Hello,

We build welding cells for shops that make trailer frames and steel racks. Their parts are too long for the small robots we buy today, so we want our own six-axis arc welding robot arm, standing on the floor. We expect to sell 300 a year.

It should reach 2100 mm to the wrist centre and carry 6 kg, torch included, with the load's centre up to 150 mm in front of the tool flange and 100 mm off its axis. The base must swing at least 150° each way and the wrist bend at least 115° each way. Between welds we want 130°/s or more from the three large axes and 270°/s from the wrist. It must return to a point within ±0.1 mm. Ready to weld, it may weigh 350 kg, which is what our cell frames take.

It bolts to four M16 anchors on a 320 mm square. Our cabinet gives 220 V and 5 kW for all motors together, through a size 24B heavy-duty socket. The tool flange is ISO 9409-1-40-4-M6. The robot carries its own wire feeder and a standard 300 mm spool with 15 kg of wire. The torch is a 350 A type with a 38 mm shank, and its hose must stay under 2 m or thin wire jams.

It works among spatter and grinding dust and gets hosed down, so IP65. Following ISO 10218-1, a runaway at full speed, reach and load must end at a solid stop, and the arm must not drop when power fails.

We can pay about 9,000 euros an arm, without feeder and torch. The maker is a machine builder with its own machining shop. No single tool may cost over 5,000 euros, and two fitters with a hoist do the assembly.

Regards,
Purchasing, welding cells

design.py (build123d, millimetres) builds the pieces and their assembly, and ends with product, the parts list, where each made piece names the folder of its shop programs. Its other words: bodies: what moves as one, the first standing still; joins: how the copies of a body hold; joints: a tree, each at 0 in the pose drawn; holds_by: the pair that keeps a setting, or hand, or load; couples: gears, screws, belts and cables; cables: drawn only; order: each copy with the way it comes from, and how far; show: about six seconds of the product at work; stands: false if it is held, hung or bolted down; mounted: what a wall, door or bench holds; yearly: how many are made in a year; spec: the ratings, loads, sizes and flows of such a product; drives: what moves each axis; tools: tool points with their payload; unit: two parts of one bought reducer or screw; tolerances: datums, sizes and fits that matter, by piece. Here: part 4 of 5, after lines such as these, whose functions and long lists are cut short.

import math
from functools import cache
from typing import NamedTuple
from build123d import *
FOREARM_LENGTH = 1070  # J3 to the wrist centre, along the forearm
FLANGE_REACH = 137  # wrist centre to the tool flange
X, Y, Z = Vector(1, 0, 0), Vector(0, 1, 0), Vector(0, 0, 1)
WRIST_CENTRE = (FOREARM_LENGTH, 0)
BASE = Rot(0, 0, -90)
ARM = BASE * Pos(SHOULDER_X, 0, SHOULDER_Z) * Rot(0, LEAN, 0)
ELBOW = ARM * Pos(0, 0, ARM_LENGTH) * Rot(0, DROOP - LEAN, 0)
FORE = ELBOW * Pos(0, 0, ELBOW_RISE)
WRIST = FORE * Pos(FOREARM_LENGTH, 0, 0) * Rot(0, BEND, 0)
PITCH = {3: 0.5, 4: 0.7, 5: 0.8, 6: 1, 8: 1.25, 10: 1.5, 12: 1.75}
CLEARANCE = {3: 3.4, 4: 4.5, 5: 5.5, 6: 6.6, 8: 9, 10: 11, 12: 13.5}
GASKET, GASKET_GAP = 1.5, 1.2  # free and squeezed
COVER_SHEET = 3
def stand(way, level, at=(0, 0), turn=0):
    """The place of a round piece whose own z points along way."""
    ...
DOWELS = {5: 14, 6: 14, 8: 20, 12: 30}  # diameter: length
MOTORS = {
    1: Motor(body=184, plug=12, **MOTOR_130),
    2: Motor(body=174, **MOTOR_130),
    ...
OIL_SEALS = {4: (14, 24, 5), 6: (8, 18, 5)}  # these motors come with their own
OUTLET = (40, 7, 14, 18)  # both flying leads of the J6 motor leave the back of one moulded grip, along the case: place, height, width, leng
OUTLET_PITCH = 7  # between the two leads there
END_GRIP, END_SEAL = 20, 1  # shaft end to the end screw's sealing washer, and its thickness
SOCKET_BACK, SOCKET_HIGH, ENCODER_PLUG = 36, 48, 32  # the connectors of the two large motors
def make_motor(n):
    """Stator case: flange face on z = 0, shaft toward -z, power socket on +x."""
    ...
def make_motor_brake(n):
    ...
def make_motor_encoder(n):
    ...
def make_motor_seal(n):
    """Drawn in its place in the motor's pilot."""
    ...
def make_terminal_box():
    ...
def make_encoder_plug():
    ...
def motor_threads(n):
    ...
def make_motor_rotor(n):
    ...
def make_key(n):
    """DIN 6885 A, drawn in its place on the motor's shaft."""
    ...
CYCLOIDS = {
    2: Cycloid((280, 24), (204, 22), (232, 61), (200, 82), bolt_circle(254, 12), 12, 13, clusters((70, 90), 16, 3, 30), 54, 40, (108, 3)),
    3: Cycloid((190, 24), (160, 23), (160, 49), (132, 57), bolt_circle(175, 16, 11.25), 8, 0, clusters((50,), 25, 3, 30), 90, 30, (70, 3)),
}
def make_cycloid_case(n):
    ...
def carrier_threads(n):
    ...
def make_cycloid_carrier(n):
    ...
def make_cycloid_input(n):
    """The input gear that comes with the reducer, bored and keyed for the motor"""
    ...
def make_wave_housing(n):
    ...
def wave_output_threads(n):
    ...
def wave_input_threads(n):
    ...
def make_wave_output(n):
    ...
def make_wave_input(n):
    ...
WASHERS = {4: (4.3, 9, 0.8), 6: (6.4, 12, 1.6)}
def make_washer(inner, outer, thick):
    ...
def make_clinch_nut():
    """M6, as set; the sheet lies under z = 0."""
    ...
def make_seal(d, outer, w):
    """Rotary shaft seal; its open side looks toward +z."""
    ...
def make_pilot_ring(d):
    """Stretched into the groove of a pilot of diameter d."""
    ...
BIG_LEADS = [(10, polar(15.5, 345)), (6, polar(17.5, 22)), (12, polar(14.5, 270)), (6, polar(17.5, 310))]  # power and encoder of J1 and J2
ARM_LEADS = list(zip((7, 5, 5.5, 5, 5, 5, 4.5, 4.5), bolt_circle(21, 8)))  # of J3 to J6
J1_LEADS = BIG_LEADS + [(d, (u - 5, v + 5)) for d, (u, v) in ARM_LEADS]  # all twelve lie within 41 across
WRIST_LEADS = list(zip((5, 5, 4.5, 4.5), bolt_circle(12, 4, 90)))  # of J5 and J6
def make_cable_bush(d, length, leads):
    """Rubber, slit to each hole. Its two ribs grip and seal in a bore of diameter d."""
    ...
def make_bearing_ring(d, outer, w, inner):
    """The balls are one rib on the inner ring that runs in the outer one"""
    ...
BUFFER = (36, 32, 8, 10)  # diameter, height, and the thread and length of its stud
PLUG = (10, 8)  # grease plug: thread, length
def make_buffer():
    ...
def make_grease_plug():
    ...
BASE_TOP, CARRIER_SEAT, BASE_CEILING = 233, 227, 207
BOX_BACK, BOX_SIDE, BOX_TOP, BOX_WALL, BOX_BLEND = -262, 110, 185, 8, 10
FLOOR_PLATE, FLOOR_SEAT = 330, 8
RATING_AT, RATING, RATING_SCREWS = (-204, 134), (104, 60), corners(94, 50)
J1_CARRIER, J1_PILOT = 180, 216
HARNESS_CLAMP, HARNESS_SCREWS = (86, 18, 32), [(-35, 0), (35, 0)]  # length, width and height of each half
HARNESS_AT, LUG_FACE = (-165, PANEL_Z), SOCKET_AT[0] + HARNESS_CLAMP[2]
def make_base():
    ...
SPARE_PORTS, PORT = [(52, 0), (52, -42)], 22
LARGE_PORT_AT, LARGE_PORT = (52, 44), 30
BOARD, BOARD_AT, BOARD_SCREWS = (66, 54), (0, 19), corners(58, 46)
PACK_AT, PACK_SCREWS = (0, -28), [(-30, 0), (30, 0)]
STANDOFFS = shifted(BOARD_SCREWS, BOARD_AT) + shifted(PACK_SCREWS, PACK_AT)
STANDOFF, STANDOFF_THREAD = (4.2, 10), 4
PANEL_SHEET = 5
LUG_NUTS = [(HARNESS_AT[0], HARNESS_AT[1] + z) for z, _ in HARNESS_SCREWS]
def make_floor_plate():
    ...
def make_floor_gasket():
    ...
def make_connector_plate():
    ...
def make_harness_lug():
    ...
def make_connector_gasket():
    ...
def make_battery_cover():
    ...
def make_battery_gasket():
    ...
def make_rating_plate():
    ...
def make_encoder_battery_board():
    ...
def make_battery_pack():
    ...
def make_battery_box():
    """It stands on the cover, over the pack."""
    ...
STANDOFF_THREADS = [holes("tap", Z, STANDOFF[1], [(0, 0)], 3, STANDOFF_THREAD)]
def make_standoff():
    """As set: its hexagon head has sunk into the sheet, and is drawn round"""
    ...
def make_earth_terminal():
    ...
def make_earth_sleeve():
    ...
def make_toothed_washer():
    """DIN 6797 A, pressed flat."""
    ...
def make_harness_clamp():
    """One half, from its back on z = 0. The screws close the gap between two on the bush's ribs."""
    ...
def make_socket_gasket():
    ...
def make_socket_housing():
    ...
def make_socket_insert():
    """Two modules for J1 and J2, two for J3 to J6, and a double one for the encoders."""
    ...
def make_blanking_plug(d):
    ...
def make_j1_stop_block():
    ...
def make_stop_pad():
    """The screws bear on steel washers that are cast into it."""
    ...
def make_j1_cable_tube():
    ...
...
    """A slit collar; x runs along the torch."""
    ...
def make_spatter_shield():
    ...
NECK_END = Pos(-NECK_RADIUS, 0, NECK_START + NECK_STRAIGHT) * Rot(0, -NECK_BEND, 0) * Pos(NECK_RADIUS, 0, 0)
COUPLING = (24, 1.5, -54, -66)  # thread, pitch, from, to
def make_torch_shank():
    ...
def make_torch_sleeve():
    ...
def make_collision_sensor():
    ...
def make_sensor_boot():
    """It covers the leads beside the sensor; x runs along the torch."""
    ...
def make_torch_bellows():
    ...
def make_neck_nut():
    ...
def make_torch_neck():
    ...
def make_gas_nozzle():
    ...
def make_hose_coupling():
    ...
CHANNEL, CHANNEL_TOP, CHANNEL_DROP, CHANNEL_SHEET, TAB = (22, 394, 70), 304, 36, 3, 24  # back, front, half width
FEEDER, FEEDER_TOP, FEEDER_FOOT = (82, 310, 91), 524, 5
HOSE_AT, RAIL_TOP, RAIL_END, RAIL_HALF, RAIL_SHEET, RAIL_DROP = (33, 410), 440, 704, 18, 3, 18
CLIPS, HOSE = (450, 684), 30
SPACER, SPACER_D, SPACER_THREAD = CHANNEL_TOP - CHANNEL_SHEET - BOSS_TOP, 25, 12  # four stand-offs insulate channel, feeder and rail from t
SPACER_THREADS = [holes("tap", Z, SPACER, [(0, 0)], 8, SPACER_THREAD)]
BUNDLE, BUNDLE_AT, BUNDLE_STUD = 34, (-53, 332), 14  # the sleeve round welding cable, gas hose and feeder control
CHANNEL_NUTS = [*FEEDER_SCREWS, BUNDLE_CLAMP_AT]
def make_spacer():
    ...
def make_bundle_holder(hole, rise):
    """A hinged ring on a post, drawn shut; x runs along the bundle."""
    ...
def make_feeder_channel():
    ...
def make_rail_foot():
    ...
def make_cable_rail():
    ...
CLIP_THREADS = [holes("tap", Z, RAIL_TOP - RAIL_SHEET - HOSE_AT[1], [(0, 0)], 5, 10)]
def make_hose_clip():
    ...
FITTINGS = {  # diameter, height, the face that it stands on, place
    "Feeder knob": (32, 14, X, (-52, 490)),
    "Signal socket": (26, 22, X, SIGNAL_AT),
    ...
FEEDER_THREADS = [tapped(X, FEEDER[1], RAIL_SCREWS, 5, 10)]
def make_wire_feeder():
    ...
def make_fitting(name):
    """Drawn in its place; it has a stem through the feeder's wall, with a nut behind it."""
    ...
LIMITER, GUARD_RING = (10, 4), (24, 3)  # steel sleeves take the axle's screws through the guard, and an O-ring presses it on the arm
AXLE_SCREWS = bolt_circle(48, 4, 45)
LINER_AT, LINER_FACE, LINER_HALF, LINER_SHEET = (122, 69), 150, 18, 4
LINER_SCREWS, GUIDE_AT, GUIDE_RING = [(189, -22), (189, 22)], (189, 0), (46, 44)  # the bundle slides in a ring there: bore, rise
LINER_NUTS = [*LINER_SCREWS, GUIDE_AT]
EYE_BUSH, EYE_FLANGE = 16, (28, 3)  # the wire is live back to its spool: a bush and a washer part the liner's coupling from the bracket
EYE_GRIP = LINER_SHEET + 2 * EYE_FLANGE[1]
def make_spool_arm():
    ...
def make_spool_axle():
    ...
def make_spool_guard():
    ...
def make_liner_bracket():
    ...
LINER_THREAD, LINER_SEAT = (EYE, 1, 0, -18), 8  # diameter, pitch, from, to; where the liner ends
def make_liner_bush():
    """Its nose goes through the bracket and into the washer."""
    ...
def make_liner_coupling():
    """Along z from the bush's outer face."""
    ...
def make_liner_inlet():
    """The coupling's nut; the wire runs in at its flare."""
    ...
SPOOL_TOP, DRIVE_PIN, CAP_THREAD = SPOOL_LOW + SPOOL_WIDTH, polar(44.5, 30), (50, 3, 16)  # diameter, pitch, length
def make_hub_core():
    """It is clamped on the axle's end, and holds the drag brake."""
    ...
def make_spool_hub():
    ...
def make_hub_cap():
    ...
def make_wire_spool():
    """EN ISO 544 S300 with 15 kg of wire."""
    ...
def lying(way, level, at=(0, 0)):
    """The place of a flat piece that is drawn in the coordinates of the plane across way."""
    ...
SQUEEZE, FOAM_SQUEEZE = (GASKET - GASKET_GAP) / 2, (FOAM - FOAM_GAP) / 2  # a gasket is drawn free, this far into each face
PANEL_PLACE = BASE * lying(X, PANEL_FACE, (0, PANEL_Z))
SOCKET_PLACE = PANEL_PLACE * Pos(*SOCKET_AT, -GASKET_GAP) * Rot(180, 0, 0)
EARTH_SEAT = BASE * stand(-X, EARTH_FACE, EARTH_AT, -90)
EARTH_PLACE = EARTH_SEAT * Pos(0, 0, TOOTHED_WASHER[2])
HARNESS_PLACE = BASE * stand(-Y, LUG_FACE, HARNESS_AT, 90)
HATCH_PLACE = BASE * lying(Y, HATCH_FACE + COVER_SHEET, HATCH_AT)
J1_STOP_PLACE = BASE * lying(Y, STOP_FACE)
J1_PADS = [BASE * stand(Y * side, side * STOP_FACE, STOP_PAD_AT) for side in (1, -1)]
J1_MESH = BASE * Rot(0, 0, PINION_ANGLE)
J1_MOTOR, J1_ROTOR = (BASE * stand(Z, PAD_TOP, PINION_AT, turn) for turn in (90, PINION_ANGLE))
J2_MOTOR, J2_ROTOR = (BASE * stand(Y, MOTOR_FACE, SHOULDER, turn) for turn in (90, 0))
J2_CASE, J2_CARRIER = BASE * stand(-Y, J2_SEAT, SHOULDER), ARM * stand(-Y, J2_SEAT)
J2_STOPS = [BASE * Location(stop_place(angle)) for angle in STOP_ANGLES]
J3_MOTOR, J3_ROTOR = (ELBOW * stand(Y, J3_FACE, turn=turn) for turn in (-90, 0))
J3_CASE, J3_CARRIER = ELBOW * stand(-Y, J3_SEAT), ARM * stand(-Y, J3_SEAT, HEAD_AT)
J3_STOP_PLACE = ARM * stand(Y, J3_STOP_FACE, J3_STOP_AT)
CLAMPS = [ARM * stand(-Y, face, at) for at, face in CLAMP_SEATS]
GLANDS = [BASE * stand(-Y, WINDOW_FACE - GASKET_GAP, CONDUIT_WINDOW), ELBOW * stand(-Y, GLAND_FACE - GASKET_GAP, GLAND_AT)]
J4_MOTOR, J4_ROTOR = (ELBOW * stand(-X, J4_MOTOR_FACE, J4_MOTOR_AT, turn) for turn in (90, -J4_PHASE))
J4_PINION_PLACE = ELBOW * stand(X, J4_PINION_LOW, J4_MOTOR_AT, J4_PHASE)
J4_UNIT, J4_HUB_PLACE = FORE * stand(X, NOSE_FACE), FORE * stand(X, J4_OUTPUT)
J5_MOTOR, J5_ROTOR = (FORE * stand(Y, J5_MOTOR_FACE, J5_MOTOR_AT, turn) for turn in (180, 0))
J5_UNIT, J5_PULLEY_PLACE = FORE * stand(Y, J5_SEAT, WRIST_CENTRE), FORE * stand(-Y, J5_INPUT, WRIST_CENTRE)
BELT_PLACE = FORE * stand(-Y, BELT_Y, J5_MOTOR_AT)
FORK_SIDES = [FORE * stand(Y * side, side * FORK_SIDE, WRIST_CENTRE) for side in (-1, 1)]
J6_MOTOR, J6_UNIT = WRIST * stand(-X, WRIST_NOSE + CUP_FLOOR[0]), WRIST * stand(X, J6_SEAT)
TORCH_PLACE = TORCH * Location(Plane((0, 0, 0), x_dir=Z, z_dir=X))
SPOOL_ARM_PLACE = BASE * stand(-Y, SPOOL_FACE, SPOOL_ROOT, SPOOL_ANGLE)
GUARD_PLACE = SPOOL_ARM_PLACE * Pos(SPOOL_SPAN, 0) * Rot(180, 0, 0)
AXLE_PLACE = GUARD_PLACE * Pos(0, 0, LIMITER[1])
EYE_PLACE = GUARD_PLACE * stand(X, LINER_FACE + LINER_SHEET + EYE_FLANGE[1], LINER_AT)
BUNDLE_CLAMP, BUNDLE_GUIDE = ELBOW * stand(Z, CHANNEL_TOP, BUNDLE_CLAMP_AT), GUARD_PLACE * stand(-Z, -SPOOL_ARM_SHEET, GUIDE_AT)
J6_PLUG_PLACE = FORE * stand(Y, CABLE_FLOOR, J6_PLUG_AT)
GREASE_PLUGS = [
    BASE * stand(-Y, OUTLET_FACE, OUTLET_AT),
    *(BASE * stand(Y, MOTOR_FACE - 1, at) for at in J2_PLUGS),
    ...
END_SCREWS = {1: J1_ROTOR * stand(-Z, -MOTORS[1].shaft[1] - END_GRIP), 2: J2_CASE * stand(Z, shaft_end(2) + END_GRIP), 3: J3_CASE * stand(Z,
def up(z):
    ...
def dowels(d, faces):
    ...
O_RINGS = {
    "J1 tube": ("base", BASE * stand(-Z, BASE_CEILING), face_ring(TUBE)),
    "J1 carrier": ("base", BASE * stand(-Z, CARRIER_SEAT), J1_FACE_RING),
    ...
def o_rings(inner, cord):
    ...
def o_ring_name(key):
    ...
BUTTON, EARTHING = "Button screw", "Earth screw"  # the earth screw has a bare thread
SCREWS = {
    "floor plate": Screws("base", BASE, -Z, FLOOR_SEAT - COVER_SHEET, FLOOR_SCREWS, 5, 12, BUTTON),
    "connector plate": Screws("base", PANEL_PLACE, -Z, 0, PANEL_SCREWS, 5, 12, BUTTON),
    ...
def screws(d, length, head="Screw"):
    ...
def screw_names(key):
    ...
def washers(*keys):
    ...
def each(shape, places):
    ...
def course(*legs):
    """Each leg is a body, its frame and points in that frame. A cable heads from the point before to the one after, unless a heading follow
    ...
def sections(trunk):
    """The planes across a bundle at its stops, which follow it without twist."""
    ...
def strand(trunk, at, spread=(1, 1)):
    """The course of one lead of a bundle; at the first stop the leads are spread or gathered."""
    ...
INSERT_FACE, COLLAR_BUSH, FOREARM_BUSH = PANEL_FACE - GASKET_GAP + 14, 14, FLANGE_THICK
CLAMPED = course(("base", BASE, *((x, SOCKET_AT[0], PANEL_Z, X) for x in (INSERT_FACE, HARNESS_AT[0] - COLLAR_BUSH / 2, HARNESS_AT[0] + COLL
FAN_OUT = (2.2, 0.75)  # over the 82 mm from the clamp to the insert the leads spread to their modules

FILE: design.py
SLACK_LOOP = course(("base", BASE, (-124, -40, 93, X), (-64, -68, 74, Vector(4, -3, -1)), (20, -112, 56, X), (114, -8, 56, Y), (14, 106, 60, -X), (-80, 52, 80, Vector(-1, -6, 3)), (-34, -6, 124, Vector(3, 0, 3)), (0, 0, BASE_CEILING + J1_LINING_LOW, Z)))
RISER = CLAMPED + SLACK_LOOP + course(("turret", BASE, (0, 0, COLLAR_TOP - COLLAR_BUSH, Z), (0, 0, COLLAR_TOP, Z)))
TO_CONDUIT = RISER + course(("turret", BASE, (-27, -27, 420, Vector(-3, -4, 0))), ("turret", GLANDS[0], (0, 0, 0, Z)))
CONDUIT_WAY = course(
    ("turret", GLANDS[0], (0, 0, GLAND_BUSH[1], Z), (0, 0, GLAND_NUT, Z)),
    ("turret", BASE, (-30, -170, 388), (73, -242, 354), (227, -284, 396), (308, -282, 467)),
    ("lower arm", BASE, (288, -242, 550)),
    ("lower arm", CLAMPS[0], (0, -9, CLAMP_RISE, Y), (0, 9, CLAMP_RISE, Y)),
    ("lower arm", ARM, (0, -196, 330, Z)),
    ("lower arm", CLAMPS[1], (0, -9, CLAMP_RISE, Y), (0, 9, CLAMP_RISE, Y)),
    ("elbow", ELBOW, (-24, -282, -16, Vector(-1, -3, 3)), (-10, -324, 76), (14, -286, 160)),
    ("elbow", GLANDS[1], (0, 0, GLAND_NUT, -Z), (0, 0, GLAND_BUSH[1], -Z)),
)
TO_ELBOW = TO_CONDUIT + CONDUIT_WAY + course(("elbow", GLANDS[1], (0, 0, 0, -Z)), ("elbow", ELBOW, (GLAND_AT[0], -44, 152, -Z)))
TO_FORK = course(("elbow", FORE, (66, -26, 0, Vector(2, 1, 0)), (BELL_SEAT[1] - BELL[0], 0, 0, X)), ("forearm", FORE, (TUBE_START, 0, 0, X), (550, 12, -22), (FORK_START - FLANGE_THICK + SOCKET_DEPTH, 0, 0, X), (FORK_START + SPIGOT_LENGTH, 0, 0, X)))
J6_LEADS = (CABLE_FLOOR + J6_PLUG[2] / 2, J6_PLUG_AT[1])
TO_J6_SOCKET = course(("forearm", FORE, (868, 24, 16), (886, 58, 14), (925, 72, 2), (J6_PLUG_AT[0] - J6_PLUG[0] / 2, *J6_LEADS, X)))
COIL_R, COIL_LOW, COIL_PITCH, COIL_STEPS = 30, 74, 6, 16  # under the left cover two loose turns wind and unwind with J5, like a clock spring
COIL = [(FOREARM_LENGTH + COIL_R * math.sin(a), COIL_LOW + COIL_PITCH * a / math.tau, -COIL_R * math.cos(a), Vector(math.cos(a), 0, math.sin(a))) for a in (k * math.pi / 4 for k in range(COIL_STEPS + 1))]
TO_WRIST = course(("forearm", FORE, (J6_PLUG_AT[0] + J6_PLUG[0] / 2 + PLUG_OUT, *J6_LEADS, X), *COIL, (1098, 91, -10, Vector(1, 3, 9)), (1082, 86, 17, Vector(-3, -2, 1)), (1068, 66, 11, Vector(1, -12, -5))))
BUSH_PLACES = [Location(sections(trunk)[k]) for trunk, k in ((RISER, -2), (TO_CONDUIT, -1), (TO_ELBOW, -3), (TO_FORK, -2), (CLAMPED, 1))]


def to_j6_outlet(side):
    """A flying lead bends from the axis of J5 into its grip. It lies flat on the motor while that slides in or out under the trunnion."""
    axis, back, high, y = WRIST_NOSE + CUP_FLOOR[0], OUTLET[0] + OUTLET[3] / 2, (MOTORS[6].frame + OUTLET[1]) / 2, math.copysign(OUTLET_PITCH / 2, side)
    return course(("wrist", J6_MOTOR, (high + axis - back, y, axis, -X), (high, y, back, -Z)))


if __name__ == "__main__":
    assembly = Compound(children=[
        BASE * make_base(),  # Base-1
        BASE * up(FLOOR_SEAT - COVER_SHEET) * make_floor_plate(),  # Floor plate-1
        BASE * up(FLOOR_SEAT - FOAM_SQUEEZE) * make_floor_gasket(),  # Floor gasket-1
        PANEL_PLACE * make_connector_plate(),  # Connector plate-1
        PANEL_PLACE * up(PANEL_SHEET - FOAM_SQUEEZE) * make_connector_gasket(),  # Connector gasket-1
        SOCKET_PLACE * up(SQUEEZE - GASKET) * make_socket_gasket(),  # Socket gasket-1
        SOCKET_PLACE * make_socket_housing(),  # Socket housing-1
        SOCKET_PLACE * make_socket_insert(),  # Socket insert-1
        *each(make_blanking_plug(PORT), [PANEL_PLACE * stand(-Z, 0, at) for at in SPARE_PORTS]),  # Blanking plug
        PANEL_PLACE * stand(-Z, 0, LARGE_PORT_AT) * make_blanking_plug(LARGE_PORT),  # Large blanking plug-1
        BASE * lying(Y, LUG_FACE + PANEL_SHEET) * make_harness_lug(),  # Harness lug-1
        *each(make_harness_clamp(), [HARNESS_PLACE, HARNESS_PLACE * stand(-Z, 2 * HARNESS_CLAMP[2])]),  # Harness clamp
        HATCH_PLACE * make_battery_cover(),  # Battery cover-1
        HATCH_PLACE * up(COVER_SHEET - FOAM_SQUEEZE) * make_battery_gasket(),  # Battery gasket-1
        *each(make_standoff(), [HATCH_PLACE * Pos(*at) for at in STANDOFFS]),  # Standoff
        HATCH_PLACE * Pos(*BOARD_AT, STANDOFF[1]) * make_encoder_battery_board(),  # Encoder battery board-1
        HATCH_PLACE * Pos(*PACK_AT, COVER_SHEET) * make_battery_pack(),  # Encoder battery-1
        HATCH_PLACE * Pos(*PACK_AT, COVER_SHEET) * make_battery_box(),  # Battery box-1
        BASE * lying(Y, -BOX_SIDE, RATING_AT) * make_rating_plate(),  # Rating plate-1
        EARTH_PLACE * make_earth_terminal(),  # Earth terminal-1
        EARTH_PLACE * make_earth_sleeve(),  # Earth terminal sleeve-1
        EARTH_SEAT * make_toothed_washer(),  # Toothed washer-1
        J1_STOP_PLACE * make_j1_stop_block(),  # J1 stop block-1
        *each(make_stop_pad(), J1_PADS),  # J1 stop pad
        BASE * up(BASE_CEILING) * make_j1_cable_tube(),  # J1 cable tube-1
        BASE * up(BASE_CEILING) * make_j1_cable_sleeve(),  # J1 cable sleeve-1
        BASE * make_j1_reducer_case(),  # J1 reducer case-1
        BASE * make_j1_reducer_carrier(),  # J1 reducer carrier-1
        J1_MESH * make_j1_reducer_sleeve(),  # J1 reducer input-1
        BASE * up(J1_O_RING) * make_pilot_ring(J1_PILOT),  # J1 O-ring-1
        J1_MESH * up(SLEEVE_TOP) * make_j1_centre_gear(),  # J1 centre gear-1
        BASE * up(GEAR_BEARING_LOW) * make_bearing_ring(*GEAR_BEARING, True),  # Gear bearing inner ring-1
        BASE * up(GEAR_BEARING_LOW) * make_bearing_ring(*GEAR_BEARING, False),  # Gear bearing outer ring-1
        BASE * stand(-Z, GEAR_BEARING_LOW + 20) * make_seal(*TUBE_SEAL),  # Shaft seal 60-1
        BASE * make_turret(),  # Turret-1
        *each(make_cable_bush(COLLAR_BORE, COLLAR_BUSH, J1_LEADS), BUSH_PLACES[::4]),  # J1 cable bush
        BASE * stand(-Z, RIM_LOW) * make_j1_stop_dog(),  # J1 stop dog-1
        *dowels(DOG_DOWEL, [BASE * stand(Z, RIM_LOW, at) for at in DOG_DOWELS]),  # Dog dowel
        BASE * stand(Z, PAD_SEAT, PINION_AT) * make_j1_motor_pad(),  # J1 motor pad-1
        *each(make_seal(*MOTOR_SEAL), [J1_MOTOR * stand(-Z, MOTOR_SEAL[2] - 18), J2_MOTOR * stand(-Z, MOTOR_SEAL[2] - 16)]),  # Shaft seal 40
        J1_MOTOR * make_motor(1),  # J1 motor stator-1
        J1_MOTOR * make_motor_brake(1),  # J1 motor brake-1
        J1_MOTOR * make_motor_encoder(1),  # J1 motor encoder-1
        J1_ROTOR * make_motor_rotor(1),  # J1 motor rotor-1
        *each(make_key(1), [J1_ROTOR, J2_ROTOR]),  # Key 6x6x26
        J1_ROTOR * up(PINION_LOW - PAD_TOP) * make_j1_pinion(),  # J1 pinion-1
        *each(make_grease_plug(), GREASE_PLUGS),  # Grease plug
        *each(make_washer(6.7, 11, END_SEAL), END_SCREWS.values()),  # Sealing washer
        J2_CASE * make_cycloid_case(2),  # J2 reducer case-1
        J2_CARRIER * make_cycloid_carrier(2),  # J2 reducer carrier-1
        J2_CASE * make_cycloid_input(2),  # J2 reducer input gear-1
        J2_CASE * up(-CYCLOIDS[2].pilot[1] / 2) * make_pilot_ring(CYCLOIDS[2].pilot[0]),  # J2 O-ring-1
        J2_MOTOR * make_motor(2),  # J2 motor stator-1
        J2_MOTOR * make_motor_brake(2),  # J2 motor brake-1
        J2_MOTOR * make_motor_encoder(2),  # J2 motor encoder-1
        J2_MOTOR * make_terminal_box(),  # J2 motor terminal box-1
        J2_MOTOR * stand(X, MOTORS[2].cap_r + MOTORS[2].plug, (0, MOTORS[2].body + 0.4 * MOTORS[2].cap)) * make_encoder_plug(),  # J2 motor encoder plug-1
        J2_ROTOR * make_motor_rotor(2),  # J2 motor rotor-1
        *each(make_j2_stop_layer(0), J2_STOPS),  # J2 stop foot
        *each(make_j2_stop_layer(1), J2_STOPS),  # J2 stop buffer
        *each(make_j2_stop_layer(2), J2_STOPS),  # J2 stop plate
        SPOOL_ARM_PLACE * make_spool_arm(),  # Spool arm-1
        GUARD_PLACE * make_spool_guard(),  # Spool guard-1
        *each(make_washer(CLEARANCE[6], *LIMITER), [GUARD_PLACE * Pos(*at) for at in AXLE_SCREWS]),  # Guard sleeve
        GUARD_PLACE * make_liner_bracket(),  # Liner bracket-1
        EYE_PLACE * make_liner_bush(),  # Liner insulating bush-1
        EYE_PLACE * up(-EYE_GRIP) * make_washer(EYE_BUSH + 0.2, *EYE_FLANGE),  # Liner insulating washer-1
        EYE_PLACE * make_liner_coupling(),  # Liner coupling-1
        EYE_PLACE * make_liner_inlet(),  # Liner inlet-1
        BUNDLE_GUIDE * make_bundle_holder(*GUIDE_RING),  # Bundle guide-1
        AXLE_PLACE * make_spool_axle(),  # Spool axle-1
        AXLE_PLACE * make_hub_core(),  # Spool hub core-1
        AXLE_PLACE * make_spool_hub(),  # Spool hub-1
        AXLE_PLACE * make_wire_spool(),  # Wire spool-1
        AXLE_PLACE * make_hub_cap(),  # Spool hub cap-1
        ARM * make_lower_arm(),  # Lower arm-1
        J3_STOP_PLACE * make_j3_stop_block(),  # J3 stop block-1
        *each(make_buffer(), [J3_STOP_PLACE * Location(face) for face in J3_BUFFERS]),  # Stop buffer
        *dowels(8, [J3_STOP_PLACE * Pos(*at) for at in J3_STOP_DOWELS]),  # Stop dowel
        *each(make_conduit_clamp(), CLAMPS),  # Conduit clamp
        ELBOW * make_elbow_housing(),  # Elbow housing-1
        J3_CASE * make_cycloid_case(3),  # J3 reducer case-1
        J3_CARRIER * make_cycloid_carrier(3),  # J3 reducer carrier-1
        J3_CASE * make_cycloid_input(3),  # J3 reducer input gear-1
        J3_CASE * up(-CYCLOIDS[3].pilot[1] / 2) * make_pilot_ring(CYCLOIDS[3].pilot[0]),  # J3 O-ring-1
        *each(make_seal(*J3_SEAL), [J3_MOTOR * stand(-Z, J3_SEAL[2] - 13), FORE * stand(X, GEAR_WALL[1] - J3_SEAL[2])]),  # Shaft seal 30
        J3_MOTOR * make_motor(3),  # J3 motor stator-1
        J3_MOTOR * make_motor_brake(3),  # J3 motor brake-1
        J3_MOTOR * make_motor_encoder(3),  # J3 motor encoder-1
        J3_ROTOR * make_motor_rotor(3),  # J3 motor rotor-1
        J3_ROTOR * make_key(3),  # Key 6x6x20-1
        ELBOW * lying(Y, COVER_FACE + (GASKET + GASKET_GAP) / 2) * make_motor_cover_gasket(),  # Motor cover gasket-1
        ELBOW * lying(Y, COVER_FACE + GASKET_GAP) * make_j3_motor_cover(),  # J3 motor cover-1
        ELBOW * lying(X, ELBOW_BACK - FOAM_SQUEEZE) * make_back_cover_gasket(),  # Back cover gasket-1
        ELBOW * lying(X, ELBOW_BACK - COVER_SHEET) * make_elbow_back_cover(),  # Elbow back cover-1
        *each(make_gland_gasket(), [place * up(SQUEEZE - GASKET) for place in GLANDS]),  # Conduit gland gasket
        *each(make_conduit_gland(), GLANDS),  # Conduit gland
        *each(make_gland_nut(), GLANDS),  # Conduit gland nut
        *each(make_cable_bush(*GLAND_BUSH, ARM_LEADS), BUSH_PLACES[1:3]),  # Conduit gland bush
        J4_MOTOR * make_motor(4),  # J4 motor stator-1
        J4_MOTOR * make_motor_brake(4),  # J4 motor brake-1
        J4_MOTOR * make_motor_encoder(4),  # J4 motor encoder-1
        J4_MOTOR * make_motor_seal(4),  # J4 motor oil seal-1
        J4_ROTOR * make_motor_rotor(4),  # J4 motor rotor-1
        *each(make_key(4), [J4_ROTOR, J5_ROTOR]),  # Key 5x5x16
        J4_PINION_PLACE * make_j4_pinion(),  # J4 pinion-1
        *each(make_set_screw(), [J4_PINION_PLACE * stand(Y, 13, (0, 5)), BELT_PLACE * stand(Y, 13, (0, -10))]),  # Set screw with thread lock
        FORE * stand(X, J4_WHEEL_LOW) * make_j4_gear_wheel(),  # J4 gear wheel-1
        J4_UNIT * make_wave_housing(4),  # J4 reducer housing-1
        J4_UNIT * make_wave_output(4),  # J4 reducer output-1
        J4_UNIT * make_wave_input(4),  # J4 reducer input-1
        J4_UNIT * make_j4_seal_ring(),  # J4 seal ring-1
        J4_UNIT * stand(-Z, RING_TOP) * make_seal(*J4_SEAL),  # Shaft seal 90-1
        J4_HUB_PLACE * make_j4_hub(),  # J4 hub-1
        J4_HUB_PLACE * up(HUB_FLOOR) * make_j4_cable_tube(),  # J4 cable tube-1
        FORE * stand(X, BELL_SEAT[1]) * make_j4_cable_sleeve(),  # J4 cable sleeve-1
        FORE * stand(X, TUBE_START) * make_forearm_rear_flange(),  # Forearm rear flange-1
        FORE * stand(X, TUBE_START + FLANGE_THICK - SOCKET_DEPTH) * make_forearm_tube(),  # Forearm tube-1
        FORE * stand(-X, FORK_START) * make_forearm_front_flange(),  # Forearm front flange-1
        BUSH_PLACES[3] * make_cable_bush(FLANGE_BORE, FOREARM_BUSH, WRIST_LEADS),  # Forearm cable bush-1
        FORE * make_wrist_fork(),  # Wrist fork-1
        *each(make_fork_gasket(), [side * up((GASKET_GAP - GASKET) / 2) for side in FORK_SIDES]),  # Fork gasket
        *each(make_fork_cover(), [side * up(GASKET_GAP) for side in FORK_SIDES]),  # Fork cover
        FORE * lying(Y, J5_MOTOR_FACE, J5_MOTOR_AT) * make_j5_motor_plate(),  # J5 motor plate-1
        J5_MOTOR * make_motor(5),  # J5 motor stator-1
        J5_MOTOR * make_motor_brake(5),  # J5 motor brake-1
        J5_MOTOR * make_motor_encoder(5),  # J5 motor encoder-1
        J5_ROTOR * make_motor_rotor(5),  # J5 motor rotor-1

        BELT_PLACE * make_motor_pulley(),  # J5 motor pulley-1
        BELT_PLACE * make_belt(),  # J5 belt-1
        J5_PULLEY_PLACE * make_j5_reducer_pulley(),  # J5 reducer pulley-1
        J5_UNIT * make_wave_housing(5),  # J5 reducer housing-1
        WRIST * stand(Y, J5_SEAT) * make_wave_output(5),  # J5 reducer output-1
        J5_UNIT * make_wave_input(5),  # J5 reducer input-1
        FORE * stand(Y, TRUNNION_FACE, WRIST_CENTRE) * make_j5_trunnion(),  # J5 trunnion-1
        J6_PLUG_PLACE * make_j6_socket(),  # J6 socket-1
        J6_PLUG_PLACE * make_j6_plug(),  # J6 plug-1
        WRIST * make_wrist_body(),  # Wrist body-1
        WRIST * stand(-Y, WRIST_SIDE - WRIST_SEAL[2]) * make_bearing_ring(*WRIST_BEARING, True),  # Trunnion bearing inner ring-1
        WRIST * stand(-Y, WRIST_SIDE - WRIST_SEAL[2]) * make_bearing_ring(*WRIST_BEARING, False),  # Trunnion bearing outer ring-1
        WRIST * stand(-Y, WRIST_SIDE) * make_seal(*WRIST_SEAL),  # Shaft seal 50-1
        WRIST * stand(-X, WRIST_BACK + (GASKET - GASKET_GAP) / 2) * make_wrist_gasket(),  # Wrist gasket-1
        WRIST * stand(-X, WRIST_BACK - GASKET_GAP) * make_wrist_cap(),  # Wrist cap-1
        WRIST * stand(X, WRIST_NOSE) * make_j6_motor_cup(),  # J6 motor cup-1
        J6_MOTOR * make_motor(6),  # J6 motor stator-1
        J6_MOTOR * make_motor_brake(6),  # J6 motor brake-1
        J6_MOTOR * make_motor_encoder(6),  # J6 motor encoder-1
        J6_MOTOR * make_motor_seal(6),  # J6 motor oil seal-1
        J6_MOTOR * make_motor_rotor(6),  # J6 motor rotor-1
        J6_MOTOR * make_key(6),  # Key 2x2x10-1
        J6_UNIT * make_wave_housing(6),  # J6 reducer housing-1
        J6_UNIT * make_wave_output(6),  # J6 reducer output-1
        J6_UNIT * make_wave_input(6),  # J6 reducer input-1
        WRIST * stand(X, J6_OUTPUT) * make_tool_flange(),  # Tool flange-1
        *dowels(6, [WRIST * stand(X, FLANGE_REACH + 0.5, TOOL_PIN), FORE * stand(X, TUBE_START, TUBE_DOWEL), FORE * stand(X, FORK_START, FORK_DOWEL)]),  # Flange dowel
        *dowels(5, [TORCH * Pos(*at, CLAMP_BACK) for at in CLAMP_DOWELS]),  # Clamp dowel
        WRIST * stand(X, FLANGE_REACH + INSULATOR_THICK - PIN_SEAT + 0.5, TOOL_PIN) * make_dowel(6, 35),  # Bracket dowel-1
        *each(make_insulating_bush(), [WRIST * stand(X, BRACKET_X + BRACKET_THICK, at) for at in TOOL_BOLTS]),  # Insulating bush
        WRIST * stand(X, FLANGE_REACH) * make_torch_insulator(),  # Torch insulator-1
        WRIST * stand(X, FLANGE_REACH + INSULATOR_THICK) * make_torch_adapter(),  # Torch adapter-1
        WRIST * make_torch_bracket(),  # Torch bracket-1
        TORCH * make_torch_clamp(),  # Torch clamp-1
        WRIST * lying(Y, -BRACKET_WIDTH / 2) * make_spatter_shield(),  # Spatter shield-1
        TORCH_PLACE * make_torch_shank(),  # Torch shank-1
        TORCH_PLACE * make_torch_sleeve(),  # Torch sleeve-1
        TORCH_PLACE * make_hose_coupling(),  # Hose coupling-1
        TORCH_PLACE * make_collision_sensor(),  # Torch collision sensor-1
        TORCH * make_sensor_boot(),  # Torch sensor boot-1
        TORCH_PLACE * make_torch_bellows(),  # Torch bellows-1
        TORCH_PLACE * make_neck_nut(),  # Torch neck nut-1
        TORCH_PLACE * make_torch_neck(),  # Torch neck-1
        TORCH_PLACE * NECK_END * make_gas_nozzle(),  # Torch nozzle-1
        *each(make_spacer(), [ELBOW * stand(Z, BOSS_TOP, at) for at in FEEDER_BOSSES]),  # Spacer
        ELBOW * make_feeder_channel(),  # Feeder channel-1
        ELBOW * make_wire_feeder(),  # Wire feeder-1
        ELBOW * make_fitting("Feeder knob"),  # Feeder knob-1
        ELBOW * make_fitting("Signal socket"),  # Signal socket-1
        ELBOW * make_fitting("Torch connector"),  # Torch connector-1
        ELBOW * make_fitting("Wire inlet"),  # Wire inlet-1
        ELBOW * make_fitting("Power socket"),  # Power socket-1
        *each(make_clinch_nut(), [*(ELBOW * stand(-Z, CHANNEL_TOP - CHANNEL_SHEET, at) for at in CHANNEL_NUTS), *(GUARD_PLACE * stand(Z, LINER_SHEET, at) for at in LINER_NUTS), *(BASE * stand(Y, LUG_FACE + PANEL_SHEET, at) for at in LUG_NUTS)]),  # Clinch nut M6
        BUNDLE_CLAMP * make_bundle_holder(BUNDLE, BUNDLE_AT[1] - CHANNEL_TOP),  # Bundle clamp-1
        ELBOW * lying(X, FEEDER[1]) * make_rail_foot(),  # Rail foot-1
        ELBOW * make_cable_rail(),  # Cable rail-1
        *each(make_hose_clip(), [ELBOW * Pos(x, *HOSE_AT) for x in CLIPS]),  # Hose clip
        *o_rings(22, 2),  # O-ring 22x2
        *o_rings(24, 3),  # O-ring 24x3
        *o_rings(31, 1.5),  # O-ring 31x1.5
        *o_rings(33, 1.5),  # O-ring 33x1.5
        *o_rings(51, 1.5),  # O-ring 51x1.5
        *o_rings(54, 1.5),  # O-ring 54x1.5
        *o_rings(57, 1.5),  # O-ring 57x1.5
        *o_rings(61, 1.5),  # O-ring 61x1.5
        *o_rings(65, 1.5),  # O-ring 65x1.5
        *o_rings(70, 1.5),  # O-ring 70x1.5
        *o_rings(70, 3),  # O-ring 70x3
        *o_rings(71, 1.5),  # O-ring 71x1.5
        *o_rings(75, 1.5),  # O-ring 75x1.5
        *o_rings(82, 2),  # O-ring 82x2
        *o_rings(86, 2),  # O-ring 86x2
        *o_rings(108, 3),  # O-ring 108x3
        *o_rings(112, 2),  # O-ring 112x2
        *o_rings(117, 2),  # O-ring 117x2
        *washers("J5 plate"),  # Washer M4
        *washers("earth", "torch mount"),  # Washer M6
        *screws(3, 5, BUTTON),  # Button screw M3x5 with nylon patch
        *screws(5, 12, BUTTON),  # Button screw M5x12 with thread lock
        *screws(6, 12, BUTTON),  # Button screw M6x12 with nylon patch
        *screws(8, 12, BUTTON),  # Button screw M8x12 with thread lock
        *screws(6, 16, EARTHING),  # Earth screw M6x16
        *screws(3, 10),  # Screw M3x10 with thread lock
        *screws(3, 12),  # Screw M3x12 with thread lock
        *screws(3, 14),  # Screw M3x14 with thread lock
        *screws(4, 12),  # Screw M4x12 with thread lock
        *screws(4, 16),  # Screw M4x16 with thread lock
        *screws(5, 12),  # Screw M5x12 with thread lock
        *screws(5, 16),  # Screw M5x16 with thread lock
        *screws(5, 30),  # Screw M5x30 with thread lock
        *screws(5, 35),  # Screw M5x35 with thread lock
        *screws(5, 45),  # Screw M5x45 with thread lock
        *screws(6, 16),  # Screw M6x16 with nylon patch
        *screws(6, 20),  # Screw M6x20 with thread lock
        *screws(6, 25),  # Screw M6x25 with thread lock
        *screws(6, 35),  # Screw M6x35 with thread lock
        *screws(6, 75),  # Screw M6x75 with thread lock
        *screws(8, 20),  # Screw M8x20 with thread lock
        *screws(8, 25),  # Screw M8x25 with thread lock
        *screws(8, 30),  # Screw M8x30 with thread lock
        *screws(8, 40),  # Screw M8x40 with thread lock
        *screws(8, 45),  # Screw M8x45 with thread lock
        *screws(10, 20),  # Screw M10x20 with thread lock
        *screws(10, 30),  # Screw M10x30 with thread lock
        *screws(10, 35),  # Screw M10x35 with thread lock
        *screws(10, 40),  # Screw M10x40 with thread lock
        *screws(10, 45),  # Screw M10x45 with thread lock
        *screws(12, 30),  # Screw M12x30 with thread lock
        *screws(12, 40),  # Screw M12x40 with thread lock
    ])


# ---------------- product
ORANGE, BLACK, RED = "#fca80f paint", "#1c1c1e paint", "#e23b30 paint"
IRON, STEEL, GEAR_STEEL, RUBBER, ACETAL = "ductile iron", "mild steel S235", "case-hardening steel 16MnCr5", "rubber NBR", "acetal (POM)"
EPDM_FOAM = "foam"  # closed-cell
CAST_ALUMINIUM, ALUMINIUM, SHEET_ALUMINIUM = "aluminium A356", "aluminium 6061-T6", "aluminium 5052-H32"  # the castings are heat-treated to T6 before milling


def point(frame, *p):
    return [round(c, 4) for c in (frame * Pos(*p)).position]


def heading(frame, way):
    return [round(c, 7) for c in (frame * Pos(way)).position - frame.position]


def made(name, material, finish):
    return {name: {"folder": name.lower().replace(" ", "_"), "material": material, "finish": finish}}


def threads(features):
    return {"threads": [{"male": False, "d": h.d, "pitch": PITCH[h.d], "from": list(p), "to": list(p - h.way * h.depth)} for h in features for p in h.at]} if features else {}


def dowel_pair(features, d, position=0.02):
    """Two round dowels go in only if their holes are closely placed in both pieces."""
    return {"features": [{"at": list(p - h.way * h.depth / 2), "d": d, "size": "H7", "position": position} for h in features if h.kind in ("ream", "pin") and h.d == d for p in h.at]}


def thread(male, d, pitch, start, end):
    return {"threads": [{"male": male, "d": d, "pitch": pitch, "from": [0, 0, start], "to": [0, 0, end]}]}


def stud(d, length, start=0):
    return thread(True, d, PITCH[d], start, start - length)


def bought(name, sold_as, material, finish, grams, **more):
    return {name: {"bought": sold_as, "material": material, "finish": finish, "grams": grams, **more}}


def servo(n, watts, torque, amps, rpm, brake, grams, extra=""):
    sold_as = f"J{n} AC servo motor, frame {MOTORS[n].frame}, 220 V, {watts} W, {torque} N m at {amps} A, {rpm} rpm at most, with 24 V brake {brake} N m and 17-bit multi-turn absolute encoder{extra}"
    return {
        **bought(f"J{n} motor stator", sold_as, "aluminium", BLACK, round(0.69 * grams)),
        **bought(f"J{n} motor rotor", sold_as, "steel", "bright steel", round(0.22 * grams), **threads(motor_threads(n))),
        **bought(f"J{n} motor brake", sold_as, "steel", "zinc steel", round(0.05 * grams)),
        **bought(f"J{n} motor encoder", sold_as, "aluminium", RED, round(0.04 * grams)),
        **({**bought("J2 motor terminal box", sold_as, "aluminium", "#c9cdd6 paint", 110), **bought("J2 motor encoder plug", sold_as, "brass", "chrome", 35)} if n == 2 else {}),
        **(bought(f"J{n} motor oil seal", sold_as, RUBBER, "black rubber", 2) if n in OIL_SEALS else {}),
    }


def cycloid(n, sold_as, case, carrier, gear):
    return {
        **bought(f"J{n} reducer case", sold_as, "alloy steel", ORANGE, case),
        **bought(f"J{n} reducer carrier", sold_as, "alloy steel", "grey steel", carrier, **threads(carrier_threads(n))),
        **bought(f"J{n} reducer input gear", sold_as, "alloy steel", "bright steel", gear),
    }


def wave(n, sold_as, finish, housing, output, shaft):
    return {
        **bought(f"J{n} reducer housing", sold_as, "alloy steel", finish, housing),
        **bought(f"J{n} reducer output", sold_as, "bearing steel", "bright steel", output, **threads(wave_output_threads(n))),
        **bought(f"J{n} reducer input", sold_as, "alloy steel", "bright steel", shaft, **threads(wave_input_threads(n))),
    }


def seal(size, grams):
    return bought(f"Shaft seal {size[0]}", "rotary shaft seal {} x {} x {}, type A, nbr".format(*size), RUBBER, "black rubber", grams)


def bearing(name, size, kn, grams):
    sold_as = "thin section bearing {} x {} x {}, radial, {} kN".format(*size, kn)
    return {**bought(f"{name} inner ring", sold_as, "bearing steel", "ground steel", grams), **bought(f"{name} outer ring", sold_as, "bearing steel", "ground steel", grams)}


def copies(piece, first, last=None):
    return [f"{piece}-{k}" for k in range(first, (last or first) + 1)]


def ones(*pieces):
    return [name if name.rpartition("-")[2].isdigit() else f"{name}-1" for name in pieces]


def motor_case(n):
    return [f"J{n} motor {part}" for part in ("stator", "brake", "encoder", *{2: ("terminal box", "encoder plug"), 4: ("oil seal",), 6: ("oil seal",)}.get(n, ()))]


def body(name, *pieces):
    return {name: ones(*pieces) + [copy for key, s in SCREWS.items() if s.body == name for copy in screw_names(key)] + [o_ring_name(key) for key, row in O_RINGS.items() if row[0] == name]}


def hinge(name, on, moves, frame, at, way, *limits):
    return {"name": name, "type": "hinge", "on": on, "moves": moves, "at": point(frame, *at), "axis": heading(frame, way), **({"range": list(limits)} if limits else {})}


def first(*pieces):
    return {"put": ones(*pieces)}


def put(frame, way, travel, *pieces):
    return {"put": [p if p.startswith("@") else ones(p)[0] for p in pieces], "from": heading(frame, way), "travel": travel}


def screw_in(key):
    s = SCREWS[key]
    return put(s.frame, s.way, s.length + 2 * s.d, *screw_names(key))


def stretch(name):
    return {"put": ones(name), "in_place": "opened"}  # an endless ring or belt, drawn over its seat


def lay_ring(key):
    return put(O_RINGS[key][1], Z, 6, o_ring_name(key))


def screw_in_beside(key):
    """Between the forearm's flanges each screw comes in from the side."""
    s = SCREWS[key]
    return [{"put": [copy], "path": [[c * (s.length + 2) for c in heading(s.frame, s.way)], heading(s.frame, Vector(0, *at))]} for copy, at in zip(screw_names(key), s.at)]


def group(name, *steps):
    return {"group": name, "steps": list(steps)}


def motor_with_key(n, key, rotor):
    return [first(*motor_case(n), f"J{n} motor rotor"), put(rotor, X, 10, key)]


def cable(d, finish, *courses):
    return {"d": d, "finish": finish, "through": [[name, [round(c, 2) for c in place], [round(c, 4) for c in way]] for stops in courses for name, place, way in stops]}


def lead(k, *courses):
    """One lead of the harness: from the socket up through J1, through the conduit if it serves J3 to J6, and on."""
    d, at = J1_LEADS[k]
    conduit = strand(TO_ELBOW, ARM_LEADS[k - len(BIG_LEADS)][1])[len(RISER) :] if k >= len(BIG_LEADS) else []
    return cable(d, LEAD, strand(RISER, at, FAN_OUT), conduit, *courses)


def power_end(n, along=None):
    """In a motor's frame: where the lead enters its power socket."""
    m = MOTORS[n]
    if m.frame > 100:
        return m.frame / 2 + SOCKET_HIGH, 0, m.body - SOCKET_BACK, -X
    return (0.6 * m.frame, 0, m.body - 0.3 * m.frame - along * 0.18 * m.frame, Z * along) if along else (0.7 * m.frame, 0, m.body - 0.3 * m.frame, -X)


def encoder_end(n):
    m = MOTORS[n]
    return m.cap_r + m.plug + ENCODER_PLUG * (n == 2), 0, m.body + 0.4 * m.cap, -X


J1_RATIO, J2_RATIO, J3_RATIO, J4_RATIO, J5_RATIO, J6_RATIO = 36.75, 121, 121, 50, 80, 50
J1_REDUCER = "hollow cycloidal reducer 120C, 36.75 to 1, 1176 N m, with angular-contact main bearings for 2940 N m, 5880 N m for moments"
SOCKET = "heavy-duty modular bulkhead socket 24B with earth, keyed, two levers: 2 modules of 3 x 40 A + 4 x 10 A and 2 of 8 x 16 A, 400 V, and a screened one of 27 x 4 A"
J6_COUPLING = "keyed 12-pole plug and socket with latch and cable grips, 5 A, 400 V, screened"
LINER_UNIT = "bulkhead quick coupling M12x1 for an 8 mm wire liner, with flared inlet"
TERMINAL = "crimp ring terminal M6, yellow, 4-6 mm2"
TORCH_UNIT = "robot MIG torch 350 A, air cooled, with collision sensor"
FEEDER_UNIT = "robot wire feeder, four rolls, 24 V"
GLAND_UNIT = "flange gland for 42 mm corrugated conduit, IP66"
J2_STOP_UNIT = "bonded stop block 50 x 50 x 60, polyurethane 90 Shore A between steel plates, two holes for M8"
HUB_UNIT = "wire spool hub with drag brake, for 52 mm bores"
PAINTED = [(6, 25), (8, 25), (8, 40), (10, 30), (10, 40), (12, 30)]  # screws whose heads are touched up in the arm's colour
TORCH_PARTS = ["Torch shank", "Torch sleeve", "Torch collision sensor", "Torch sensor boot", "Torch bellows", "Torch neck nut", "Torch neck", "Torch nozzle"]
J2_STOP_PARTS = [[f"J2 stop {part}-{k}" for part in ("foot", "buffer", "plate")] for k in (1, 2)]
GLAND_PARTS = [[f"Conduit gland{part}-{k}" for part in ("", " nut", " bush")] for k in (1, 2)]
LEAD, HOSE_BLACK, SLEEVE, PALE_GREEN = "black rubber", "#17171a plastic", "#a7b2c2 plastic", "#a9cdb0 plastic"

product = {
    "name": "Six-axis arc welding robot arm, 2100 mm reach, 6 kg payload",
    "yearly": 300,
    "stands": False,  # it is anchored to the floor
    "mounted": ["Base-1"],
    "pieces": {
        **made("Base", IRON, ORANGE),
        **made("Floor plate", SHEET_ALUMINIUM, "aluminium"),
        **made("Floor gasket", EPDM_FOAM, "black rubber"),
        **made("Connector plate", SHEET_ALUMINIUM, BLACK),
        **made("Harness lug", SHEET_ALUMINIUM, BLACK),
        **made("Connector gasket", EPDM_FOAM, "black rubber"),
        **made("Battery cover", STEEL, ORANGE),
        **made("Battery gasket", EPDM_FOAM, "black rubber"),
        **made("Encoder battery board", "FR4", "green plastic"),
        **made("Rating plate", SHEET_ALUMINIUM, BLACK),
        **made("J1 stop block", STEEL, "blackened steel"),
        **made("J1 cable tube", "steel C45", "bright steel"),
        **made("J1 cable sleeve", ACETAL, "white plastic"),
        **made("J1 centre gear", GEAR_STEEL, "ground steel"),
        **made("J1 pinion", GEAR_STEEL, "ground steel"),
        **made("Turret", IRON, ORANGE),
        **made("J1 stop dog", "alloy steel 42CrMo4", "blackened steel"),
        **made("J1 motor pad", STEEL, ORANGE),
        **made("Spool arm", STEEL, "#3a3b40 paint"),
        **made("Spool guard", "PC", "clear"),
        **made("Spool axle", "steel C45", "zinc steel"),
        **made("Liner bracket", STEEL, "#3a3b40 paint"),
        **made("Lower arm", IRON, ORANGE),
        **made("J3 stop block", STEEL, "blackened steel"),
        **made("Elbow housing", CAST_ALUMINIUM, ORANGE),
        **made("J3 motor cover", CAST_ALUMINIUM, ORANGE),
        **made("Motor cover gasket", RUBBER, "black rubber"),
        **made("Elbow back cover", SHEET_ALUMINIUM, ORANGE),
        **made("Back cover gasket", EPDM_FOAM, "black rubber"),
        **made("J4 pinion", GEAR_STEEL, "ground steel"),
        **made("J4 gear wheel", GEAR_STEEL, "ground steel"),
        **made("J4 seal ring", ALUMINIUM, ORANGE),
        **made("J4 hub", "steel C45", ORANGE),
        **made("J4 cable tube", "steel C45", "bright steel"),
        **made("J4 cable sleeve", ACETAL, "white plastic"),
        **made("Forearm rear flange", STEEL, ORANGE),
        **made("Forearm tube", STEEL, ORANGE),
        **made("Forearm front flange", STEEL, ORANGE),
        **made("Wrist fork", CAST_ALUMINIUM, ORANGE),
        **made("Fork cover", CAST_ALUMINIUM, ORANGE),
        **made("Fork gasket", RUBBER, "black rubber"),
        **made("J5 motor plate", STEEL, "zinc steel"),
        **made("J5 reducer pulley", ALUMINIUM, "aluminium"),
        **made("J5 trunnion", "steel C45", "bright steel"),
        **made("Wrist body", CAST_ALUMINIUM, ORANGE),
        **made("Wrist cap", ALUMINIUM, ORANGE),
        **made("Wrist gasket", RUBBER, "black rubber"),
        **made("J6 motor cup", ALUMINIUM, ORANGE),
        **made("Tool flange", "steel C45", ORANGE),
        **made("Torch insulator", "phenolic laminate", "black plastic"),
        **made("Torch adapter", ALUMINIUM, "aluminium"),
        **made("Torch bracket", ALUMINIUM, "aluminium"),
        **made("Torch clamp", ALUMINIUM, "aluminium"),
        **made("Spatter shield", SHEET_ALUMINIUM, "aluminium"),
        **made("Feeder channel", STEEL, "#ee5a14 paint"),
        **made("Cable rail", STEEL, "zinc steel"),
        **made("Rail foot", STEEL, "zinc steel"),
        **servo(1, 1500, 7.2, 8.3, 3200, 16, 9600),
        **servo(2, 1800, 11.5, 13, 3000, 16, 10500),  # rated at 1500 rpm, and wound to reach 3000 on the 310 V link
        **servo(3, 1000, 4, 4.5, 3000, 4, 4400),
        **servo(4, 400, 1.27, 2.8, 6000, 1.5, 1700, ", with oil seal"),
        **servo(5, 200, 0.64, 1.8, 5000, 1.5, 1300),
        **servo(6, 100, 0.32, 1, 5000, 0.35, 650, ", with oil seal, tapped shaft end and high-flex flying leads"),
        **bought("J1 reducer case", J1_REDUCER, "alloy steel", ORANGE, 9500),
        **bought("J1 reducer carrier", J1_REDUCER, "alloy steel", "grey steel", 9500, **threads(J1_CARRIER_THREADS)),
        **bought("J1 reducer input", J1_REDUCER, "alloy steel", "bright steel", 1500, **threads(J1_SLEEVE_THREADS)),
        **cycloid(2, "cycloidal reducer 160E, 121 to 1, 1568 N m, with angular-contact main bearings for 3920 N m", 10500, 15000, 900),
        **cycloid(3, "cycloidal reducer 40E, 121 to 1, 412 N m, with angular-contact main bearings for 1666 N m", 4200, 4700, 400),
        **wave(4, "strain wave reducer, hollow unit 32, 50 to 1, 76 N m, repeated peak 216 N m, bore 36, with crossed roller bearing for 580 N m", "grey steel", 2200, 900, 260),
        **wave(5, "strain wave reducer, hollow unit 20, 80 to 1, 34 N m, bore 21, with crossed roller bearing for 187 N m", "grey steel", 700, 280, 68),
        **wave(6, "strain wave reducer, unit 17, 50 to 1, 16 N m, keyed input 8 for an end screw, with crossed roller bearing for 124 N m", ORANGE, 480, 200, 70),
        **bought("J1 O-ring", "O-ring 208 x 3, NBR 70", RUBBER, "black rubber", 6),
        **bought("J2 O-ring", "O-ring 196 x 3, NBR 70", RUBBER, "black rubber", 6),
        **bought("J3 O-ring", "O-ring 153 x 3, NBR 70", RUBBER, "black rubber", 4),
        **{"O-ring {}x{}".format(*size): {"bought": "O-ring {} x {}, NBR 70".format(*size), "material": RUBBER, "finish": "black rubber"} for *_, size in O_RINGS.values()},
        **bought("Sealing washer", "bonded seal M6, 6.7 x 11 x 1, nitrile, 400 bar", "steel", "zinc steel", 0.4),
        **bought("J1 cable bush", "split sealing bush for twelve leads, for a 56 mm bore", RUBBER, "black rubber", 48),
        **bought("Forearm cable bush", "split sealing bush for four leads, for a 70 mm bore", RUBBER, "black rubber", 52),
        **seal(TUBE_SEAL, 35),
        **seal(MOTOR_SEAL, 27),
        **seal(J3_SEAL, 15),
        **seal(J4_SEAL, 75),
        **seal(WRIST_SEAL, 25),
        **bearing("Gear bearing", GEAR_BEARING, 15, 60),
        **bearing("Trunnion bearing", WRIST_BEARING, 6.1, 20),
        **bought("Key 6x6x26", "parallel key DIN 6885 A 6 x 6 x 26", "steel C45", "bright steel", 7),
        **bought("Key 6x6x20", "parallel key DIN 6885 A 6 x 6 x 20", "steel C45", "bright steel", 5),
        **bought("Key 5x5x16", "parallel key DIN 6885 A 5 x 5 x 16", "steel C45", "bright steel", 3),
        **bought("Key 2x2x10", "parallel key DIN 6885 A 2 x 2 x 10", "steel C45", "bright steel", 0.3),
        **bought("J5 motor pulley", "timing pulley HTD 3M, 48 teeth, 9 mm belt, bore 14, keyway", "aluminium", "aluminium", 60, **threads(MOTOR_PULLEY_THREADS)),
        **bought("J5 belt", "timing belt HTD 3M, 3 mm pitch, 9 wide, endless, 420 long, 140 teeth", "rubber", "black rubber", 9, flexible=True),
        **bought("Stop buffer", "polyurethane stop buffer 36 x 32, 90 Shore A, with M8 stud", "rubber", PALE_GREEN, 52, **stud(*BUFFER[2:])),
        **bought("J1 stop pad", "polyurethane stop pad 75 x 50 x 15, 90 Shore A, two counterbored holes for M6 with cast-in washers", "rubber", PALE_GREEN, 68),
        **bought("J2 stop foot", J2_STOP_UNIT, "steel", "blackened steel", 111),
        **bought("J2 stop buffer", J2_STOP_UNIT, "rubber", "black rubber", 130),
        **bought("J2 stop plate", J2_STOP_UNIT, "steel", "zinc steel", 67),
        **bought("Grease plug", "screw plug M10 with bonded seal, hexagon socket 5", "steel", "blackened steel", 7, **stud(*PLUG)),
        **bought("Standoff", "blind self-clinching standoff M3 x 10, as set in a 4.2 hole", "steel", "zinc steel", 0.9, **threads(STANDOFF_THREADS)),
        **bought("Earth terminal", TERMINAL, "copper, tinned", "tin", 1.9),
        **bought("Earth terminal sleeve", TERMINAL, "PVC", "#d8c21e plastic", 0.2),
        **bought("Socket gasket", "flange gasket for a 24B socket", RUBBER, "black rubber", 4),
        **bought("Socket housing", SOCKET, "aluminium", "#9da3a8 paint", 230),
        **bought("Socket insert", SOCKET, "PC", "#d9d4c4 plastic", 190),
        **bought("Blanking plug", "snap-in sealing plug for a 22 mm hole in a 5 mm wall", "TPE", "black plastic", 4),
        **bought("Large blanking plug", "snap-in sealing plug for a 30 mm hole in a 5 mm wall", "TPE", "black plastic", 7),
        **bought("Harness clamp", "half of a pipe clamp for 56 mm, screws 70 apart", "PP", "#55575c plastic", 22),
        **bought("Toothed washer", "toothed lock washer DIN 6797 A 6.4", "spring steel", "zinc steel", 0.2),
        **bought("J6 socket", J6_COUPLING, "PA6", "black plastic", 9),
        **bought("J6 plug", J6_COUPLING, "PA6", "black plastic", 8),
        **bought("Encoder battery", "lithium battery pack 3.6 V 5.2 Ah, two ER14505 primary cells, with keyed plug", "ABS", "#3b5ea8 plastic", 45),
        **bought("Battery box", "clamp-down box for a pack of two AA", "ABS", "black plastic", 6),
        **bought("Conduit clamp", "conduit clamp for 42 mm corrugated conduit", "PA6", "#55575c plastic", 25),
        **bought("Conduit gland", GLAND_UNIT, "aluminium", ORANGE, 65),
        **bought("Conduit gland nut", GLAND_UNIT, "PA6", "black plastic", 20),
        **bought("Conduit gland bush", GLAND_UNIT, RUBBER, "black rubber", 11),
        **bought("Conduit gland gasket", "flange gasket for a 42 mm conduit gland", RUBBER, "black rubber", 6),
        **bought("Liner coupling", LINER_UNIT, "brass", "brass", 38, **thread(True, *LINER_THREAD)),
        **bought("Liner inlet", LINER_UNIT, "brass", "brass", 22, **thread(False, *LINER_THREAD[:2], -EYE_GRIP, LINER_THREAD[3] - 1)),
        **bought("Liner insulating bush", "flanged insulating bush for M12, 16 x 6, flange 28 x 3, glass epoxy", "phenolic laminate", "#2b2d31 plastic", 3.7),
        **bought("Liner insulating washer", "insulating washer 16.2 x 28 x 3, glass epoxy", "phenolic laminate", "#2b2d31 plastic", 2.2),
        **bought("Bundle clamp", "hinged cable clamp 34 on a post with M6 stud", "PA6", "black plastic", 14, **stud(6, BUNDLE_STUD)),
        **bought("Bundle guide", "hinged hose guide ring 46 on a post with M6 stud", "PA6", "black plastic", 20, **stud(6, BUNDLE_STUD)),
        **bought("Guard sleeve", "spacer sleeve 10 x 6.6 x 4", "steel", "zinc steel", 1.4),
        **bought("Insulating bush", "flanged insulating bush for M6, 8 x 32.5, glass epoxy", "phenolic laminate", "#2b2d31 plastic", 2),
        **bought("Hose clip", "hose clip 30 with M5 boss", "steel", "zinc steel", 25, **threads(CLIP_THREADS)),
        **bought("Spacer", "stand-off insulator 25 x 30, M8 stud and M8 insert, glass polyester, 1000 V", "bakelite", "black plastic", 36, threads=stud(8, SPACER_THREAD)["threads"] + threads(SPACER_THREADS)["threads"]),
        **bought("Spool hub core", HUB_UNIT, "steel", "zinc steel", 290),
        **bought("Spool hub", HUB_UNIT, "PA6-GF30", "black plastic", 220, **thread(True, *CAP_THREAD[:2], SPOOL_TOP + CAP_THREAD[2], SPOOL_TOP - 2)),
        **bought("Spool hub cap", "ring nut M50x3 for a wire spool hub", "PA6-GF30", "black plastic", 50, **thread(False, *CAP_THREAD[:2], SPOOL_TOP + CAP_THREAD[2] + 1, SPOOL_TOP)),
        **bought("Wire spool", "spool S300 with 15 kg of welding wire", "steel", "#37383c plastic", 15700),
        **bought("Wire feeder", FEEDER_UNIT, "steel", "#f1f2f5 paint", 7200, **threads(FEEDER_THREADS)),
        **{name: {"bought": FEEDER_UNIT, "material": "PA6", "finish": "black plastic"} for name in FITTINGS},
        **bought("Torch shank", TORCH_UNIT, "brass", "brass", 480, **thread(True, *COUPLING)),
        **bought("Torch sleeve", TORCH_UNIT, "PA6-GF30", "black plastic", 40),
        **bought("Hose coupling", "torch hose coupling M24x1.5", "aluminium", "chrome", 70, **thread(False, *COUPLING[:3], COUPLING[3] - 2)),
        **bought("Torch collision sensor", TORCH_UNIT, "aluminium", "aluminium", 330),
        **bought("Torch sensor boot", TORCH_UNIT, RUBBER, "black rubber", 20),
        **bought("Torch bellows", TORCH_UNIT, "PA6", "#2b2d31 plastic", 60),
        **bought("Torch neck nut", TORCH_UNIT, "brass", "brass", 140),
        **bought("Torch neck", TORCH_UNIT, "copper", BLACK, 170),
        **bought("Torch nozzle", TORCH_UNIT, "copper", "#8f8878 paint", 110),
        **{f"{name} dowel": {"bought": f"ISO2338 {d}x{DOWELS[d]}"} for name, d in (("Clamp", 5), ("Flange", 6), ("Stop", 8))},
        **bought("Dog dowel", "hardened dowel pin ISO 8734, 12 x 30", "bearing steel", "ground steel", 26),
        "Bracket dowel": {"bought": "ISO2338 6x35"},
        "Set screw with thread lock": {"bought": "ISO4026 M4x6"},
        **{f"Washer M{d}": {"bought": f"ISO7089 M{d}"} for d in WASHERS},
        "Clinch nut M6": {"bought": "CLINCH M6"},
        **{s.piece: {"bought": f"{'ISO7380' if s.head == BUTTON else 'ISO4762'} M{s.d}x{s.length}", "finish": ORANGE if (s.d, s.length) in PAINTED else "zinc steel" if s.head == EARTHING else "blackened steel"} for s in SCREWS.values()},
    },
    "bodies": {
        **body("base", "Base", "J1 reducer carrier", "J1 cable tube"),
        **body("turret", "Turret", "J1 reducer case", "J1 O-ring", "Gear bearing outer ring", "Shaft seal 60", "J1 stop dog", *copies("Dog dowel", 1, 2), "J1 motor pad", *copies("Shaft seal 40", 1, 2), *motor_case(1), *motor_case(2), *copies("Grease plug", 2, 4), "J1 cable bush", "Conduit gland gasket-1", *GLAND_PARTS[0], "J2 reducer case", "J2 O-ring", *J2_STOP_PARTS[0], *J2_STOP_PARTS[1], "Spool arm", "Spool guard", *copies("Guard sleeve", 1, 4), "Liner bracket", "Liner insulating bush", "Liner insulating washer", "Liner coupling", "Liner inlet", *copies("Clinch nut M6", 6, 8), "Bundle guide", "Spool axle", "Spool hub core"),
        **body("spool", "Spool hub", "Wire spool", "Spool hub cap"),
        **body("centre gear", "J1 centre gear", "J1 reducer input", "Gear bearing inner ring"),
        **body("J1 rotor", "J1 motor rotor", "Key 6x6x26-1", "J1 pinion", "Sealing washer-1"),
        **body("lower arm", "Lower arm", "J2 reducer carrier", "J3 reducer carrier", "J3 stop block", *copies("Stop dowel", 1, 2), *copies("Stop buffer", 1, 2), *copies("Grease plug", 5, 6), *copies("Conduit clamp", 1, 2)),
        **body("J2 rotor", "J2 motor rotor", "Key 6x6x26-2", "J2 reducer input gear", "Sealing washer-2"),
        **body("elbow", "Elbow housing", "J3 reducer case", "J3 O-ring", *copies("Shaft seal 30", 1, 2), "J4 cable sleeve", *motor_case(3), *motor_case(4), "Motor cover gasket", "J3 motor cover", "Back cover gasket", "Elbow back cover", "Conduit gland gasket-2", *GLAND_PARTS[1], *copies("Grease plug", 7, 9), "J4 reducer housing", "J4 seal ring", "Shaft seal 90", *copies("Spacer", 1, 4), "Feeder channel", "Wire feeder", *FITTINGS, *copies("Clinch nut M6", 1, 5), "Bundle clamp", "Rail foot", "Cable rail", *copies("Hose clip", 1, 2)),
        **body("J3 rotor", "J3 motor rotor", "Key 6x6x20", "J3 reducer input gear", "Sealing washer-3"),
        **body("J4 rotor", "J4 motor rotor", "Key 5x5x16-1", "J4 pinion", "Set screw with thread lock-1"),
        **body("J4 wheel", "J4 gear wheel", "J4 reducer input"),
        **body("forearm", "J4 hub", "J4 reducer output", "J4 cable tube", "Forearm rear flange", "Forearm tube", "Forearm front flange", *copies("Flange dowel", 2, 3), "Forearm cable bush", "Wrist fork", "J6 socket", "J6 plug", *copies("Washer M4", 1, 4), *copies("Fork gasket", 1, 2), *copies("Fork cover", 1, 2), "J5 motor plate", *motor_case(5), "J5 belt", "J5 reducer housing", "J5 trunnion", "Trunnion bearing inner ring"),
        **body("J5 rotor", "J5 motor rotor", "Key 5x5x16-2", "J5 motor pulley", "Set screw with thread lock-2"),
        **body("J5 pulley", "J5 reducer pulley", "J5 reducer input"),
        **body("wrist", "Wrist body", "J5 reducer output", "Trunnion bearing outer ring", "Shaft seal 50", "Wrist gasket", "Wrist cap", "J6 motor cup", *motor_case(6), "J6 reducer housing"),
        **body("J6 rotor", "J6 motor rotor", "Key 2x2x10", "J6 reducer input"),
